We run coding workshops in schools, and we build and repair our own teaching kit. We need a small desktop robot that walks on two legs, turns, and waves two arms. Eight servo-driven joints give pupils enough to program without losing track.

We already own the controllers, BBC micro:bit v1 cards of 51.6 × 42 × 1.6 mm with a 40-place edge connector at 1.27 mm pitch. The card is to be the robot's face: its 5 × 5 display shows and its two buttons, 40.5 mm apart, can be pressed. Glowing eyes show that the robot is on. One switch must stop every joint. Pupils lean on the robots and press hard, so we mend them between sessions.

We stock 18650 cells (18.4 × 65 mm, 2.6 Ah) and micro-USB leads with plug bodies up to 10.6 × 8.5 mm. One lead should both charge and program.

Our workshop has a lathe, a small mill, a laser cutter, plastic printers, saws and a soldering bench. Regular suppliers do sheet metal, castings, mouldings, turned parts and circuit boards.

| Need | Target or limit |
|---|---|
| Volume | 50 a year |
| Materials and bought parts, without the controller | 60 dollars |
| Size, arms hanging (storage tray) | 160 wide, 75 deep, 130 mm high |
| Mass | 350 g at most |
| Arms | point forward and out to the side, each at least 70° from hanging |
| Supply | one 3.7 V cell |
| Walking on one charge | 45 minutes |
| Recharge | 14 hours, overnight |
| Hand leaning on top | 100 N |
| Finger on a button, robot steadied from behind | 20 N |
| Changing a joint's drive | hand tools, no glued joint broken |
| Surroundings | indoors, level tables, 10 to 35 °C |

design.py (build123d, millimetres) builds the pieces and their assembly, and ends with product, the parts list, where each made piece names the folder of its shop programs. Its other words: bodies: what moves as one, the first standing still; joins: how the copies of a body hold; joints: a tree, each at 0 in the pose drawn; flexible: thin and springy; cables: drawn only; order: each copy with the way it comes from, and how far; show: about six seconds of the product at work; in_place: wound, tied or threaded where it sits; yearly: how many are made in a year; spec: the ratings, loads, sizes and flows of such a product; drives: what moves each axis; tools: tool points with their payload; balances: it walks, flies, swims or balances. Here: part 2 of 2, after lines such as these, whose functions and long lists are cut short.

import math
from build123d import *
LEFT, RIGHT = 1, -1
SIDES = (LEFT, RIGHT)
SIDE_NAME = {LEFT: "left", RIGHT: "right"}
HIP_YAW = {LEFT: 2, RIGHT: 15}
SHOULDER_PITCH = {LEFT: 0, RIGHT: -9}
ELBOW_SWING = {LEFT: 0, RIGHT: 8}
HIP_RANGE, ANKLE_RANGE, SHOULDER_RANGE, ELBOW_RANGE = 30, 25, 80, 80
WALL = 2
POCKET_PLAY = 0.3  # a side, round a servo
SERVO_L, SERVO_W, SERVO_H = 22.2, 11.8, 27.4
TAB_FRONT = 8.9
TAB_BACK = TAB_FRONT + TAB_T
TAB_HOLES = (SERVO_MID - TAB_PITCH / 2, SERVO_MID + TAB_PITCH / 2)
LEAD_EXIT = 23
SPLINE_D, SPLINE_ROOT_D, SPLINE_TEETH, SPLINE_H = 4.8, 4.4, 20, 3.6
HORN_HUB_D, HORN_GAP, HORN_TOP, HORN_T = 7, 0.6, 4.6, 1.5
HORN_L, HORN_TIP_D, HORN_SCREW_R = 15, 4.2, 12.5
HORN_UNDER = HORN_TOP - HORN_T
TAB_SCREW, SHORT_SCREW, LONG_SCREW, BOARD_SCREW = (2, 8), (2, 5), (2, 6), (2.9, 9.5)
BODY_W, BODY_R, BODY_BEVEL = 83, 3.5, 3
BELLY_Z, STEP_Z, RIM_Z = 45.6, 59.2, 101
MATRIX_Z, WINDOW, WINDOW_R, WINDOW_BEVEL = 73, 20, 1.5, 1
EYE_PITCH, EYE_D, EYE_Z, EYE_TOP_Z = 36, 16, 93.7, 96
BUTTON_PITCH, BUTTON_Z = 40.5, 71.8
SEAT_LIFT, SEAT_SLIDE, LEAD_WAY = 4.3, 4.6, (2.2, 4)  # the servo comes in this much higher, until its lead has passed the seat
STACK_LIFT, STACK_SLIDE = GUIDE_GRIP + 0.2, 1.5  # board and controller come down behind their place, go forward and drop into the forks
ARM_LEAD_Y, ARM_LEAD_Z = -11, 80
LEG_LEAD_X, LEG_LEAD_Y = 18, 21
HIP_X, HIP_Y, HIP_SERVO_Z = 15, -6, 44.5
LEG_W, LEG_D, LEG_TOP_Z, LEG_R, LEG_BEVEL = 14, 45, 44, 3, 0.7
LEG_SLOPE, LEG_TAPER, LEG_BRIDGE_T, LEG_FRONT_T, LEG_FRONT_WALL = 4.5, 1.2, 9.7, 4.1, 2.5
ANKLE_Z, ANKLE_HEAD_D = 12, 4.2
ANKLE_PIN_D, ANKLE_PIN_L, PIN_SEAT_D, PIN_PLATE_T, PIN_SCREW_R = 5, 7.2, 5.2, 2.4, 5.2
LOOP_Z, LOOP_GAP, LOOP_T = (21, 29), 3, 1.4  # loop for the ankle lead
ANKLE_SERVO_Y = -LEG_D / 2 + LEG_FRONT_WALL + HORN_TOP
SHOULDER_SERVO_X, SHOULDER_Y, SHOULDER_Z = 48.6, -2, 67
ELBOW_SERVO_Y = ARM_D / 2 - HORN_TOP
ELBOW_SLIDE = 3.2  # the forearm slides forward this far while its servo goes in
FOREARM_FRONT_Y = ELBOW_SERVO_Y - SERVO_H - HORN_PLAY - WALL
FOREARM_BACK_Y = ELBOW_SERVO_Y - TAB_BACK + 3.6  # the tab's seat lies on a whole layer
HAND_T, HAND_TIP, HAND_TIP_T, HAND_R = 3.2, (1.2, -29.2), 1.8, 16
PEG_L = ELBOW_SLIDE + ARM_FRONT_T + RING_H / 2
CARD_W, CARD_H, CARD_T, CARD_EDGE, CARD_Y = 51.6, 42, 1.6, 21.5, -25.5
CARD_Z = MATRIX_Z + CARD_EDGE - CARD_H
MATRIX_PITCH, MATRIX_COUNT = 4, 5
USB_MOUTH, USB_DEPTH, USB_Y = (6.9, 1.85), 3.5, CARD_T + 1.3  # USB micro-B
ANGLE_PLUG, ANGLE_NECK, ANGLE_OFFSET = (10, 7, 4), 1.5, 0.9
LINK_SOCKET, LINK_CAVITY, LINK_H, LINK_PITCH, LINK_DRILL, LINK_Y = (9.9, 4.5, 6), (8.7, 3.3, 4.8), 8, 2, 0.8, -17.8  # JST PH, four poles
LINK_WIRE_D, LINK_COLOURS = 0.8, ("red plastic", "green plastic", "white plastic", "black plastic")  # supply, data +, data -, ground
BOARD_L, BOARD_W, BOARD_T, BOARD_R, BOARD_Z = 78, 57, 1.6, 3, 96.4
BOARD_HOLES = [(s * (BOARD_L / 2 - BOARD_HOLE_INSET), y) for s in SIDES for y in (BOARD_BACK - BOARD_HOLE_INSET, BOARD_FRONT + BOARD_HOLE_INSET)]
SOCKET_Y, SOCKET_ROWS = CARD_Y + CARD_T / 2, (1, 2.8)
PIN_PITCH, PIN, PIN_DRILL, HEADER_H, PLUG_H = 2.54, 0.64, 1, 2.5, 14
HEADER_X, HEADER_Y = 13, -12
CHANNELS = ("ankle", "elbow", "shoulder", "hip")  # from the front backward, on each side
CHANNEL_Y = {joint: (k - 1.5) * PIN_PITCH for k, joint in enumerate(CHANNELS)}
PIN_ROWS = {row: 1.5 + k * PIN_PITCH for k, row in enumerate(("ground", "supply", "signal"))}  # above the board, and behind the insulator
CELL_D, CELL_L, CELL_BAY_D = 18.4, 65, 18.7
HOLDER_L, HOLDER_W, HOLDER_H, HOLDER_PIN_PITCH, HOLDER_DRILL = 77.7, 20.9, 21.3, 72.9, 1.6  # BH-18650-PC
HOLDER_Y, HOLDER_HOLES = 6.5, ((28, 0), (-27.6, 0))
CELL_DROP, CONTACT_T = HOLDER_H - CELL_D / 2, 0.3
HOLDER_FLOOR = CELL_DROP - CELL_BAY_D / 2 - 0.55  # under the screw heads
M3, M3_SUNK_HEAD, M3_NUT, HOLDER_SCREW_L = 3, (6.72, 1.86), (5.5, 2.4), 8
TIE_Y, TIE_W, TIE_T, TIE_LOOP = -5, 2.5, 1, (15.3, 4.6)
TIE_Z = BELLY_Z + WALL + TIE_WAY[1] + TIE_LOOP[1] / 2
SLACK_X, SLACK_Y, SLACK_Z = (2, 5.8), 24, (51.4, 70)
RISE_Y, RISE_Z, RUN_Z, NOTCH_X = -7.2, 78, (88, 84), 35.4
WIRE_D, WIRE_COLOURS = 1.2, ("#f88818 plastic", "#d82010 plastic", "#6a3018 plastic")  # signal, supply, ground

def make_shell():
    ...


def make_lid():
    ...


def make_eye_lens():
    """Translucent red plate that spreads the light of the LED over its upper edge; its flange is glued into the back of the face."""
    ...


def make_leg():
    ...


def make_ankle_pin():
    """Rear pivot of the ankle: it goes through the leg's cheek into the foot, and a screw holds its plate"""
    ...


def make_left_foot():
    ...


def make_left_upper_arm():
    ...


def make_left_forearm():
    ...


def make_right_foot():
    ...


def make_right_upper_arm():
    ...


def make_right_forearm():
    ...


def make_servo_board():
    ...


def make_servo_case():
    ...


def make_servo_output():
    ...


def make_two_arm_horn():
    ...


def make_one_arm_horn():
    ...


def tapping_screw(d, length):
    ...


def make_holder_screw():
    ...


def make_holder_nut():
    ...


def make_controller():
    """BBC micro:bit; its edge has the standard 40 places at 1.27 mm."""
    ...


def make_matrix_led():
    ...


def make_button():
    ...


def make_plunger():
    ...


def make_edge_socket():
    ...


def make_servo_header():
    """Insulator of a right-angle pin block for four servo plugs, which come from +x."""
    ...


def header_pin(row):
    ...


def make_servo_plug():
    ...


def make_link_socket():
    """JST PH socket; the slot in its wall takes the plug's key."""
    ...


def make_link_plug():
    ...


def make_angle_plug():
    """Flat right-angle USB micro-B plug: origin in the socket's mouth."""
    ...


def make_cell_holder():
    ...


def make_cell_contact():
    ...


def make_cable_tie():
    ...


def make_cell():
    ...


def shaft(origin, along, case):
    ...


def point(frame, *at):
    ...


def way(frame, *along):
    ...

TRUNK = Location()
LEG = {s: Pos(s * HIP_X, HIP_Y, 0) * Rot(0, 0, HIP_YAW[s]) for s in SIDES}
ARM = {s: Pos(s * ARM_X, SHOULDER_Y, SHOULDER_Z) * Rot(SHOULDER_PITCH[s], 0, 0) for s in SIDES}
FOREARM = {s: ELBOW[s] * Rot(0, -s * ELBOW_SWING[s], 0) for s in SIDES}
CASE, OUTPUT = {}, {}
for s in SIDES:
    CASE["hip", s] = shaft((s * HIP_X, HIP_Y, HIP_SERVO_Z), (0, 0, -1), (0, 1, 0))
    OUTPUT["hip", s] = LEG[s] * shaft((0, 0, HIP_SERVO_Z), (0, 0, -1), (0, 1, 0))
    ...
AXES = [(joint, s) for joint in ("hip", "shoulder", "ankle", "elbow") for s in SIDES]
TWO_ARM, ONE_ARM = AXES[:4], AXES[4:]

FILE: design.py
BOARD = Pos(0, 0, BOARD_Z)
CARD = Pos(0, CARD_Y, MATRIX_Z)
CARD_FACE = CARD * Plane.XZ.location
HOLDER = BOARD * Pos(0, HOLDER_Y, 0)
HEADER = {s: BOARD * Pos(s * HEADER_X, HEADER_Y, BOARD_T) * Rot(0, 0, 90 - s * 90) for s in SIDES}
CHANNEL = {(joint, s): HEADER[s] * Pos(0, s * CHANNEL_Y[joint]) for joint, s in AXES}
PLUG = {axis: CHANNEL[axis] * shaft((HEADER_H, 0, PIN_ROWS["supply"]), (1, 0, 0), (0, 1, 0)) for axis in AXES}
LINK = BOARD * Pos(0, LINK_Y)
USB = Pos(0, CARD_Y + USB_Y, CARD_Z)
ANKLE_PIN = {s: LEG[s] * shaft((0, LEG_D / 2, ANKLE_Z), (0, 1, 0), (0, 0, 1)) for s in SIDES}
BUTTONS = [CARD_FACE * Pos(s * BUTTON_PITCH / 2, BUTTON_Z - MATRIX_Z) for s in SIDES]
MATRIX = [CARD_FACE * place for place in GridLocations(MATRIX_PITCH, MATRIX_PITCH, MATRIX_COUNT, MATRIX_COUNT)]


def tab_screws(axis):
    """Hip and ankle screws come from the servo's base, the others from its shaft side; ankle and elbow have one, away from the lead."""
    seat = Pos(0, 0, -TAB_BACK) * Rot(180, 0, 0) if axis[0] in ("hip", "ankle") else Pos(0, 0, -TAB_FRONT)
    return [CASE[axis] * Pos(x, 0) * seat for x in TAB_HOLES[axis in ONE_ARM:]]


def horn_screws(axis):
    if axis in TWO_ARM:
        return [OUTPUT[axis] * Pos(end * HORN_SCREW_R, 0, HORN_UNDER) * Rot(180, 0, 0) for end in (1, -1)]
    return [OUTPUT[axis] * Pos(HORN_SCREW_R, 0, HORN_TOP + LEG_FRONT_WALL * (axis[0] == "ankle"))]


TAB_SCREWS = [(axis, place) for axis in AXES for place in tab_screws(axis)]
LONG_SCREWS, SHORT_SCREWS = ([(axis, place) for axis in axes for place in horn_screws(axis)] for axes in (AXES[:6], AXES[6:]))

if __name__ == "__main__":
    leg, case, output = make_leg(), make_servo_case(), make_servo_output()
    two_arm_horn, one_arm_horn = make_two_arm_horn(), make_one_arm_horn()
    tab_screw, short_screw, long_screw, board_screw = (tapping_screw(*size) for size in (TAB_SCREW, SHORT_SCREW, LONG_SCREW, BOARD_SCREW))
    lens, ankle_pin = make_eye_lens(), make_ankle_pin()
    header, plug, contact = make_servo_header(), make_servo_plug(), make_cell_contact()
    ground_pin, supply_pin, signal_pin = (header_pin(row) for row in PIN_ROWS)
    holder_screw, holder_nut = make_holder_screw(), make_holder_nut()
    led, button, plunger = make_matrix_led(), make_button(), make_plunger()
    assembly = Compound(children=[
        TRUNK * make_shell(),  # Body shell-1
        TRUNK * make_lid(),  # Lid-1
        *[Pos(s * EYE_PITCH / 2, 0) * lens for s in SIDES],  # Eye lens
        *[LEG[s] * leg for s in SIDES],  # Leg
        *[ANKLE_PIN[s] * ankle_pin for s in SIDES],  # Ankle pin
        *[ANKLE_PIN[s] * Pos(PIN_SCREW_R, 0, PIN_PLATE_T) * long_screw for s in SIDES],  # Pin screw
        LEG[LEFT] * make_left_foot(),  # Left foot-1
        LEG[RIGHT] * make_right_foot(),  # Right foot-1
        ARM[LEFT] * make_left_upper_arm(),  # Left upper arm-1
        ARM[RIGHT] * make_right_upper_arm(),  # Right upper arm-1
        FOREARM[LEFT] * make_left_forearm(),  # Left forearm-1
        FOREARM[RIGHT] * make_right_forearm(),  # Right forearm-1
        *[CASE[axis] * case for axis in AXES],  # Servo case
        *[OUTPUT[axis] * output for axis in AXES],  # Servo output
        *[OUTPUT[axis] * two_arm_horn for axis in TWO_ARM],  # Two-arm horn
        *[OUTPUT[axis] * one_arm_horn for axis in ONE_ARM],  # One-arm horn
        *[OUTPUT[axis] * Pos(0, 0, HORN_TOP) * short_screw for axis in AXES],  # Centre screw
        *[place * long_screw for axis, place in LONG_SCREWS],  # Long horn screw
        *[place * short_screw for axis, place in SHORT_SCREWS],  # Short horn screw
        *[place * tab_screw for axis, place in TAB_SCREWS],  # Tab screw
        BOARD * make_servo_board(),  # Servo board-1
        *[BOARD * Pos(x, y, BOARD_T) * board_screw for x, y in BOARD_HOLES],  # Board screw
        BOARD * Pos(0, SOCKET_Y) * make_edge_socket(),  # Edge socket-1
        *[HEADER[s] * header for s in SIDES],  # Servo header
        *[CHANNEL[axis] * ground_pin for axis in AXES],  # Ground pin
        *[CHANNEL[axis] * supply_pin for axis in AXES],  # Supply pin
        *[CHANNEL[axis] * signal_pin for axis in AXES],  # Signal pin
        *[PLUG[axis] * plug for axis in AXES],  # Servo plug
        LINK * make_link_socket(),  # Link socket-1
        LINK * make_link_plug(),  # Link plug-1
        USB * make_angle_plug(),  # Angle plug-1
        HOLDER * make_cell_holder(),  # Cell holder-1
        *[HOLDER * Rot(0, 0, turn) * Pos(HOLDER_PIN_PITCH / 2, 0) * contact for turn in (0, 180)],  # Cell contact
        *[HOLDER * Pos(x, y, -HOLDER_FLOOR) * Rot(180, 0, 0) * holder_screw for x, y in HOLDER_HOLES],  # Holder screw
        *[HOLDER * Pos(x, y, BOARD_T) * holder_nut for x, y in HOLDER_HOLES],  # Holder nut
        HOLDER * Pos(-CELL_L / 2, 0, -CELL_DROP) * Rot(0, 90, 0) * make_cell(),  # Cell-1
        Pos(0, TIE_Y, TIE_Z) * make_cable_tie(),  # Cable tie-1
        CARD * make_controller(),  # Controller-1
        *[place * led for place in MATRIX],  # Matrix LED
        *[place * button for place in BUTTONS],  # Button
        *[place * plunger for place in BUTTONS],  # Button plunger
    ])


def copy(piece, axis):
    return f"{piece}-{AXES.index(axis) + 1}"


def copies(piece, count):
    return [f"{piece}-{n + 1}" for n in range(count)]


def belonging(piece, places, axis):
    return [f"{piece}-{n + 1}" for n, (owner, place) in enumerate(places) if owner == axis]


def horn_screws_of(axis):
    return belonging("Long horn screw", LONG_SCREWS, axis) + belonging("Short horn screw", SHORT_SCREWS, axis)


def horn_of(axis):
    return f"Two-arm horn-{TWO_ARM.index(axis) + 1}" if axis in TWO_ARM else f"One-arm horn-{ONE_ARM.index(axis) + 1}"


def named(side, link):
    return f"{SIDE_NAME[side]} {link}"


def printed(side, link):
    return sided("Leg", side) if link == "leg" else f"{named(side, link).capitalize()}-1"


def sided(piece, side):
    return f"{piece}-{SIDES.index(side) + 1}"


def pins_of(axis):
    return [copy(f"{row.capitalize()} pin", axis) for row in PIN_ROWS]


def stator(axis):
    return [copy("Servo case", axis), *belonging("Tab screw", TAB_SCREWS, axis)]


def rotor(axis):
    return [copy("Servo output", axis), horn_of(axis), copy("Centre screw", axis), *horn_screws_of(axis)]


def hinges(s):
    def hinge(joint, on, moves, axis, low, high, pose):
        return {"name": named(s, joint), "type": "hinge", "on": on, "moves": named(s, moves), "at": point(CASE[joint, s], 0, 0, 0), "axis": axis, "range": [low - pose, high - pose]}
    feet_parallel = {named(RIGHT, "hip"): HIP_YAW[LEFT] - HIP_YAW[RIGHT]}
    return [
        hinge("hip", "trunk", "leg", [0, 0, 1], -HIP_RANGE, HIP_RANGE, HIP_YAW[s]),
        hinge("ankle", named(s, "leg"), "foot", way(LEG[s], 0, 1, 0), -ANKLE_RANGE, ANKLE_RANGE, 0) | {"after": feet_parallel},
        hinge("shoulder", "trunk", "upper arm", [1, 0, 0], -SHOULDER_RANGE, SHOULDER_RANGE, SHOULDER_PITCH[s]),
        hinge("elbow", named(s, "upper arm"), "forearm", way(ARM[s], 0, -s, 0), 0, ELBOW_RANGE, ELBOW_SWING[s]),
    ]


def ribbon(stations, s, d, colours, last_pitch):
    """Wires side by side, which fan out to their plug. A station is body, frame, place, heading and the ribbon's width, given for the left side."""
    wires = []
    for k, colour in enumerate(colours):
        through = []
        for station in stations:
            body, frame, *vectors = station
            at, heading, width = (Vector(s * x, y, z) for x, y, z in vectors)
            heading = heading.normalized()
            aside = (k - (len(colours) - 1) / 2) * (last_pitch if station is stations[-1] else d)
            through.append([body, point(frame, *(at + (width - heading * width.dot(heading)).normalized() * aside)), way(frame, *heading)])
        wires.append({"d": d, "finish": colour, "through": through})
    return wires


def lead(joint, s, route, column, layer):
    """A servo's lead ends alike for all: up in front of the cell, out under the board, and through its notch to the plug on top."""
    y, rise_y, run_z, plug_x = HEADER_Y + CHANNEL_Y[joint], RISE_Y - 1.6 * layer, RUN_Z[column], HEADER_X + HEADER_H + PLUG_H
    end = [((SLACK_X[column], rise_y, RISE_Z), (0, 0, 1), (-1, 0, 0)),
           ((SLACK_X[column] + run_z - RISE_Z, rise_y, run_z), (1, 0, 0), (0, 0, 1)),
           ((plug_x - 1, y, run_z), (1, 0, 0), (0, 0, 1)),
           ((NOTCH_X, y, BOARD_Z - 1.4), (0, 0, 1), (-1, 0, 0)),
           ((plug_x, y, BOARD_Z + BOARD_T + PIN_ROWS["supply"]), (-1, 0, 0), (0, 0, -1))]
    return ribbon([*route, *[("trunk", TRUNK, *station) for station in end]], s, WIRE_D, WIRE_COLOURS, PIN_PITCH)


def usb_lead():
    """From the angled plug up the back of the controller to the socket under the board."""
    y, z = CARD_Y + USB_Y + ANGLE_OFFSET + 0.7, CARD_Z - ANGLE_NECK - ANGLE_PLUG[2] / 2
    route = [((ANGLE_PLUG[0] / 2, y, z), (1, 0, 0), (0, 1, 0)),
             ((9.5, y, z + 4.5), (0, 0, 1), (0, 1, 0)),
             ((8, y, 64), (-0.3, 0, 1), (1, 0, 0)),
             ((0, y + 1, 80), (0, 0.2, 1), (1, 0, 0)),
             ((0, LINK_Y, BOARD_Z - LINK_H), (0, 0, 1), (1, 0, 0))]
    return ribbon([("trunk", TRUNK, *station) for station in route], LEFT, LINK_WIRE_D, LINK_COLOURS, LINK_PITCH)


def leads(s):
    x, y, z = (1, 0, 0), (0, 1, 0), (0, 0, 1)
    inward, forward, down = (-1, 0, 0), (0, -1, 0), (0, 0, -1)
    trunk, foot, leg = ("trunk", TRUNK), (named(s, "foot"), LEG[s]), (named(s, "leg"), LEG[s])
    arm, forearm = (named(s, "upper arm"), ARM[s]), (named(s, "forearm"), FOREARM[s])
    end, elbow_y, loop_y = SERVO_W / 2, ELBOW_SERVO_Y - LEAD_EXIT, LEG_D / 2 + LOOP_GAP / 2

    def slack(column, layer):
        """Down and back through the cable tie; the loop beyond it takes the spare length."""
        at, inset, (low, high) = SLACK_X[column], 1.4 * layer, SLACK_Z
        return [(*trunk, (at, -14.5 + inset, 59), down, inward), *tied(column, layer, 1),
                (*trunk, (at, SLACK_Y - inset, (low + high) / 2), z, inward), (*trunk, (at, 9, high - inset), forward, inward), (*trunk, (at, 1, high - inset), forward, inward)]

    def tied(column, layer, heading):
        return [(*trunk, (SLACK_X[column], TIE_Y + k * heading * TIE_W, SLACK_Z[0] + 1.4 * layer), (0, heading, 0), inward) for k in (-1, 1)]

    return [
        *lead("hip", s, [
            (*trunk, (HIP_X, HIP_Y - end, HIP_SERVO_Z + LEAD_EXIT), forward, x),
            (*trunk, (10, -17, 66), (-1, 0, -0.5), (0, -1, 0.7)),
            *slack(1, 0)], 1, 0),
        *lead("shoulder", s, [
            (*trunk, (SHOULDER_SERVO_X - LEAD_EXIT, SHOULDER_Y - end, SHOULDER_Z), forward, z),
            (*trunk, (22.5, -15, 70), (-0.8, -0.3, 0.5), (0.5, -0.5, 0.7)),
            (*trunk, (12, -15.2, 72), (-1, 0.2, -0.3), forward),
            *slack(1, 1)], 1, 1),
        *lead("ankle", s, [
            (*foot, (-end, ANKLE_SERVO_Y + LEAD_EXIT, ANKLE_Z), inward, z),
            (*foot, (-9.8, 11.6, ANKLE_Z), y, z),
            (*foot, (-9.8, 18.5, ANKLE_Z), y, z),
            (*leg, (-3.7, loop_y, LOOP_Z[0]), z, inward),
            (*leg, (-2, loop_y, LOOP_Z[1]), (0.3, 0, 1), inward),
            (*trunk, (LEG_LEAD_X, LEG_LEAD_Y, BELLY_Z + WALL / 2), z, inward),
            (*trunk, (11.5, 19, 58.5), (-1, -0.2, 0.1), (0, -0.4, -1)),
            (*trunk, (3.4, 11, 55.8), (-0.3, -1, -0.3), (-1, 0.3, -0.3)),
            *tied(0, 1, -1),
            (*trunk, (SLACK_X[0], -11.5, 56.8), z, inward),
            (*trunk, (SLACK_X[0], -7.5, 60.8), y, inward),
            (*trunk, (SLACK_X[0], 12, 60.6), y, inward),
            (*trunk, (SLACK_X[0], 16, 64.6), z, inward),
            (*trunk, (SLACK_X[0], 12, 68.6), forward, inward),
            (*trunk, (SLACK_X[0], 1, 68.6), forward, inward)], 0, 1),
        *lead("elbow", s, [
            (*forearm, (0, elbow_y, end), z, forward),
            (*forearm, (-4, elbow_y, 9.8), inward, forward),
            (*arm, (0.3, elbow_y - 1, -8), (-1, -0.3, 0.4), forward),
            (*arm, (-3.4, -9, 0), z, (0.7, -0.7, 0)),
            (*trunk, (46, ARM_LEAD_Y, 76.5), (-0.45, 0, 0.9), (0.3, -1, 0)),
            (*trunk, (BODY_W / 2 - WALL / 2, ARM_LEAD_Y, ARM_LEAD_Z), inward, forward),
            (*trunk, (22, -15, 76.5), (-1, 0, -0.1), forward),
            (*trunk, (8, -15, 74.5), (-1, 0, -0.4), forward),
            *slack(0, 0)], 0, 0),
    ]


def put(names, frame, *along, travel=15):
    return {"put": names, "from": way(frame, *along), "travel": travel}


def fit_servo(axis, *moves, **words):
    """The moves lead from its seat outward, in the servo's own frame."""
    return [{"put": [copy("Servo case", axis), copy("Servo output", axis)], "path": [way(CASE[axis], *move) for move in moves], **words},
            put(belonging("Tab screw", TAB_SCREWS, axis), tab_screws(axis)[0], 0, 0, 1, travel=55 if axis[0] == "hip" else 30)]


def fit_horn(axis, face):
    return put([horn_of(axis)], OUTPUT[axis], 0, 0, face)


def drive_horn_screws(axis):
    return put(horn_screws_of(axis), horn_screws(axis)[0], 0, 0, 1)


def drive_centre_screw(axis):
    return put([copy("Centre screw", axis)], OUTPUT[axis], 0, 0, 1, travel=35)


def limb_steps(s):
    hip, ankle, shoulder, elbow = ((joint, s) for joint in ("hip", "ankle", "shoulder", "elbow"))
    return [
        {"group": named(s, "hip fork"), "steps": [{"put": [printed(s, "leg")]}, fit_horn(hip, -1), drive_horn_screws(hip)]},
        put(["@" + named(s, "hip fork")], TRUNK, 0, 0, -1), drive_centre_screw(hip),
        {"group": named(s, "foot unit"), "steps": [{"put": [printed(s, "foot")]}, *fit_servo(ankle, (0, 0, -SPLINE_H - POCKET_PLAY), (0, -s * 25, 0)), fit_horn(ankle, 1)]},
        put(["@" + named(s, "foot unit")], TRUNK, 0, 0, -1, travel=30), drive_centre_screw(ankle), drive_horn_screws(ankle),
        put([sided("Ankle pin", s)], ANKLE_PIN[s], 0, 0, 1), put([sided("Pin screw", s)], ANKLE_PIN[s], 0, 0, 1),
        {"group": named(s, "arm unit"), "steps": [
            {"put": [printed(s, "upper arm")]}, fit_horn(shoulder, -1), drive_horn_screws(shoulder),
            {"put": [printed(s, "forearm")], "path": [way(ARM[s], 0, PEG_L, 0), way(FOREARM[s], s * 30, 0, 0)]},
            *fit_servo(elbow, (0, 0, -ELBOW_SLIDE), (0, s * 25, 0), aside={printed(s, "forearm"): way(ARM[s], 0, -ELBOW_SLIDE, 0)}),
            fit_horn(elbow, 1), drive_centre_screw(elbow), drive_horn_screws(elbow)]},
        put(["@" + named(s, "arm unit")], TRUNK, s, 0, 0), drive_centre_screw(shoulder),
    ]


def pose(hip, ankle, left_arm, right_arm, elbow, seconds):
    move = {}
    for s, arm in zip(SIDES, (left_arm, right_arm)):
        move |= {named(s, "hip"): hip - HIP_YAW[s], named(s, "ankle"): ankle, named(s, "shoulder"): arm - SHOULDER_PITCH[s], named(s, "elbow"): elbow - ELBOW_SWING[s]}
    return {"move": move, "seconds": seconds}


def black_print(folder):
    return {"folder": folder, "material": "PLA", "finish": "#161618 plastic"}


SERVO = "SG90 micro servo, 3.5 to 6 V, 0.18 N m at 4.8 V, with gearbox and potentiometer"
MICROBIT = "BBC micro:bit v1 controller module, 1.8 to 3.6 V, with 5 x 5 LED matrix and two buttons"
PIN_HEADER = "right-angle pin header 3 x 4, 2.54 mm, 3 A"
CELL_HOLDER = "BH-18650-PC cell holder with leaf contacts and solder pins"
CONTROLLER_PARTS = ["Controller-1", *copies("Matrix LED", len(MATRIX)), *copies("Button", 2), *copies("Button plunger", 2)]
UP, DOWN = (TRUNK, 0, 0, 1), (TRUNK, 0, 0, -1)

product = {
    "name": "Eight-servo micro:bit biped",
    "yearly": 50,
    "pieces": {
        "Body shell": black_print("body_shell"),
        "Lid": black_print("lid"),
        "Eye lens": {"folder": "eye_lens", "material": "PLA", "finish": "#f01010 plastic"},
        "Leg": black_print("leg"),
        "Ankle pin": black_print("ankle_pin"),
        "Left foot": black_print("left_foot"),
        "Right foot": black_print("right_foot"),
        "Left upper arm": black_print("left_upper_arm"),
        "Right upper arm": black_print("right_upper_arm"),
        "Left forearm": black_print("left_forearm"),
        "Right forearm": black_print("right_forearm"),
        "Servo board": {"folder": "servo_board", "material": "FR4", "finish": "red plastic"},
        "Servo case": {"bought": SERVO, "material": "PC", "finish": "#2848e0 plastic", "grams": 8.6},
        "Servo output": {"bought": SERVO, "material": "acetal (POM)", "finish": "white plastic", "grams": 0.4},
        "Two-arm horn": {"bought": "two-arm horn for a 4.8 mm, 20-tooth spline", "material": "PA6", "finish": "white plastic", "grams": 0.3},
        "One-arm horn": {"bought": "one-arm horn for a 4.8 mm, 20-tooth spline", "material": "PA6", "finish": "white plastic", "grams": 0.2},
        "Centre screw": {"bought": "TAPPING 2x5", "finish": "blackened steel"},
        "Long horn screw": {"bought": "TAPPING 2x6", "finish": "nickel"},
        "Pin screw": {"bought": "TAPPING 2x6", "finish": "nickel"},
        "Short horn screw": {"bought": "TAPPING 2x5", "finish": "nickel"},
        "Tab screw": {"bought": "TAPPING 2x8", "finish": "zinc steel"},
        "Board screw": {"bought": "TAPPING 2.9x9.5", "finish": "zinc steel"},
        "Edge socket": {"bought": "upright card-edge socket, 2 x 40 at 1.27 mm, for a micro:bit", "material": "PBT-GF30", "finish": "black plastic", "grams": 6},
        # Plain pins, as on any servo board: the supply is in the middle, so a plug that is turned over does no harm
        "Servo header": {"bought": PIN_HEADER, "material": "PBT-GF30", "finish": "black plastic", "grams": 0.3},
        **{f"{row.capitalize()} pin": {"bought": PIN_HEADER, "material": "brass C260", "finish": "brass", "grams": 0.06} for row in PIN_ROWS},
        "Servo plug": {"bought": "three-pin servo plug, 2.54 mm, 3 A", "material": "PA6", "finish": "black plastic", "grams": 0.4},
        "Link socket": {"bought": "JST PH socket B4B-PH-K, 2 A, keyed", "material": "PA6", "finish": "white plastic", "grams": 0.2},
        "Link plug": {"bought": "JST PH plug PHR-4, 2 A, keyed", "material": "PA6", "finish": "white plastic", "grams": 0.2},
        "Angle plug": {"bought": "flat right-angle USB micro-B plug on a four-wire lead", "material": "PVC", "finish": "black plastic", "grams": 0.8},
        "Cell holder": {"bought": CELL_HOLDER, "material": "PA6", "finish": "black plastic", "grams": 7},
        "Cell contact": {"bought": CELL_HOLDER, "material": "spring steel", "finish": "nickel", "grams": 0.4, "flexible": True},
        "Holder screw": {"bought": "nylon slotted countersunk screw M3 x 8", "material": "PA6", "finish": "white plastic", "grams": 0.1, "threads": [{"male": True, "d": M3, "pitch": 0.5, "from": [0, 0, -M3_SUNK_HEAD[1]], "to": [0, 0, -HOLDER_SCREW_L]}]},
        "Holder nut": {"bought": "nylon hexagon nut M3", "material": "PA6", "finish": "white plastic", "grams": 0.05, "threads": [{"male": False, "d": M3, "pitch": 0.5, "from": [0, 0, 0], "to": [0, 0, M3_NUT[1]]}]},
        "Cell": {"bought": "CELL 18650", "finish": "#2f9e58 plastic", "grams": 46},
        "Cable tie": {"bought": "cable tie 2.5 x 100", "material": "PA6", "finish": "white plastic", "grams": 0.2, "flexible": True},
        "Controller": {"bought": MICROBIT, "material": "FR4", "finish": "black plastic", "grams": 7.5},
        "Matrix LED": {"bought": MICROBIT, "material": "PC", "finish": "#ff2818 plastic", "grams": 0.002},
        "Button": {"bought": MICROBIT, "material": "stainless steel 304", "finish": "stainless steel", "grams": 0.2},
        "Button plunger": {"bought": MICROBIT, "material": "PA6", "finish": "black plastic", "grams": 0.03},
    },
    "bodies": {
        "trunk": ["Body shell-1"],
        **{named(s, "leg"): [printed(s, "leg"), sided("Ankle pin", s), sided("Pin screw", s), *rotor(("hip", s)), *rotor(("ankle", s))] for s in SIDES},
        **{named(s, "foot"): [printed(s, "foot"), *stator(("ankle", s))] for s in SIDES},
        **{named(s, "upper arm"): [printed(s, "upper arm"), *rotor(("shoulder", s)), *rotor(("elbow", s))] for s in SIDES},
        **{named(s, "forearm"): [printed(s, "forearm"), *stator(("elbow", s))] for s in SIDES},
    },
    "joins": [
        ["Lid-1", "Body shell-1", "snap"],
        *[[name, "Body shell-1", "glue"] for name in copies("Eye lens", 2)],
        ["Edge socket-1", "Servo board-1", "solder"],
        ["Link socket-1", "Servo board-1", "solder"],
        ["Controller-1", "Edge socket-1", "press"],
        ["Angle plug-1", "Controller-1", "press"],
        ["Link plug-1", "Link socket-1", "press"],
        ["Cell-1", "Cell holder-1", "snap"],
        ["Cable tie-1", "Body shell-1", "tie"],
        *[[name, "Servo board-1", "solder"] for name in [*[pin for axis in AXES for pin in pins_of(axis)], *copies("Cell contact", 2)]],
        *[[copy("Servo plug", axis), name, "press"] for axis in AXES for name in pins_of(axis)],
    ],
    # The feet stand close: in the gait both hips turn together through their range, with the ankles a quarter cycle behind,
    # which leaves 2 between the feet. To steer, one hip swings up to 8 degrees less than the other
    "joints": [*hinges(LEFT), *hinges(RIGHT)],
    # The servos have the 4.8 V at which they are rated; each is worked to half of its stall torque
    "drives": [{"joint": named(s, joint), "by": [copy("Servo case", (joint, s)), copy("Servo output", (joint, s))], "rated": 0.09, "peak": 0.18, "speed": 600, "brake": False} for joint, s in AXES],
    "tools": [{"on": printed(s, "forearm"), "at": point(FOREARM[s], s * HAND_TIP[0], (FOREARM_FRONT_Y + FOREARM_BACK_Y) / 2, HAND_TIP[1]), "payload_kg": 0} for s in SIDES],
    "balances": True,
    # VBUS, 5 V, 0.3 A: the rear USB socket, with a TVS array on supply and data. It charges the cell at 0.25 A, and the four-wire lead takes it and the data on to the controller.
    # VBAT, 3.7 V: an 18650 cell of 2.6 Ah and 10 A, behind a 7 A resettable fuse, a transistor that blocks a reversed cell, and protection that opens above 9 A.
    # VSW, 3.7 V, 2.4 A walking: VBAT through the power switch's transistor, which cuts every drive. The controller reads it on P1, to stop and warn at 3.3 V.
    # VS, 4.85 V, 1.6 A walking, 3.3 A at full voltage: step-up converter on VSW, which limits the cell's current to 6.3 A.
    # All eight servos stalled or starting together draw VS down to 3.9 V at 4.2 A (3.6 V from a nearly empty cell), and nothing trips.
    # +2V8, 0.05 A: regulator on VSW; feeds the PCA9685 and, by a Schottky diode and the edge socket, the controller with its buttons and sensors.
    # Each servo, with its own H-bridge and potentiometer, takes VS, ground and one PCA9685 output by its three-wire lead (0.65 A at stall).
    # Outputs 0 to 7: right hip, shoulder, elbow, ankle, then left ankle, elbow, shoulder, hip. There are no brakes and no fan.
    "cables": [*leads(LEFT), *leads(RIGHT), *usb_lead()],
    # The plugs are on the leads: each is fed through its opening with its servo. The leads hang over the side walls while the board goes in, and are plugged from above
    "order": [
        {"put": ["Body shell-1"]},
        put(copies("Eye lens", 2), TRUNK, 0, 1, 0, travel=5),
        *[step for s in SIDES for step in fit_servo(("hip", s), (0, 0, -65))],
        *[step for s in SIDES for step in fit_servo(("shoulder", s), (0, 0, SEAT_SLIDE), (0, s * SEAT_LIFT, 0), (0, 0, 25))],
        *limb_steps(LEFT),
        *limb_steps(RIGHT),
        {"put": ["Cable tie-1"], "in_place": "tied"},
        {"group": "electronics", "steps": [
            {"put": ["Servo board-1"]},
            put(["Edge socket-1"], *DOWN),
            put(["Link socket-1"], *DOWN),
            *[put([sided("Servo header", s), *[pin for joint in CHANNELS for pin in pins_of((joint, s))]], *UP) for s in SIDES],
            put(["Cell holder-1", *copies("Cell contact", 2)], *DOWN),
            put(copies("Holder screw", len(HOLDER_HOLES)), *DOWN, travel=35),
            put(copies("Holder nut", len(HOLDER_HOLES)), *UP),
            put(["Cell-1"], *DOWN, travel=25),
            put(CONTROLLER_PARTS, *DOWN),
            put(["Angle plug-1"], *DOWN),
            put(["Link plug-1"], *DOWN)]},
        {"put": ["@electronics"], "path": [[0, 0, STACK_LIFT], [0, STACK_SLIDE, 0], [0, 0, 55]]},
        put(copies("Board screw", len(BOARD_HOLES)), *UP),
        *[{"put": [copy("Servo plug", axis)], "path": [way(PLUG[axis], 0, 0, 6.5), [0, 0, 15]]} for axis in AXES],
        put(["Lid-1"], *UP),
    ],
    "show": [
        {"light": True, "seconds": 0.4},
        pose(0, 18, 0, 0, 10, 0.5),
        pose(28, 18, 45, -45, 15, 0.6),
        pose(28, -18, 45, -45, 15, 0.6),
        pose(-28, -18, -45, 45, 15, 0.8),
        pose(-28, 18, -45, 45, 15, 0.6),
        pose(0, 0, 0, 0, 75, 0.7),
        pose(0, 0, -75, -75, 30, 0.7),
        pose(0, 0, -75, -75, 75, 0.4),
        {"move": {named(s, joint): 0 for joint, s in AXES}, "seconds": 0.8},
    ],
    "spec": {"grams": 290, "volts": 3.7, "size": [142, None, 112], "loads": [{"on": "Lid-1", "newtons": 100, "way": [0, 0, -1]}, {"on": "Button plunger-1", "newtons": 20, "way": [0, 1, 0]}]},
}
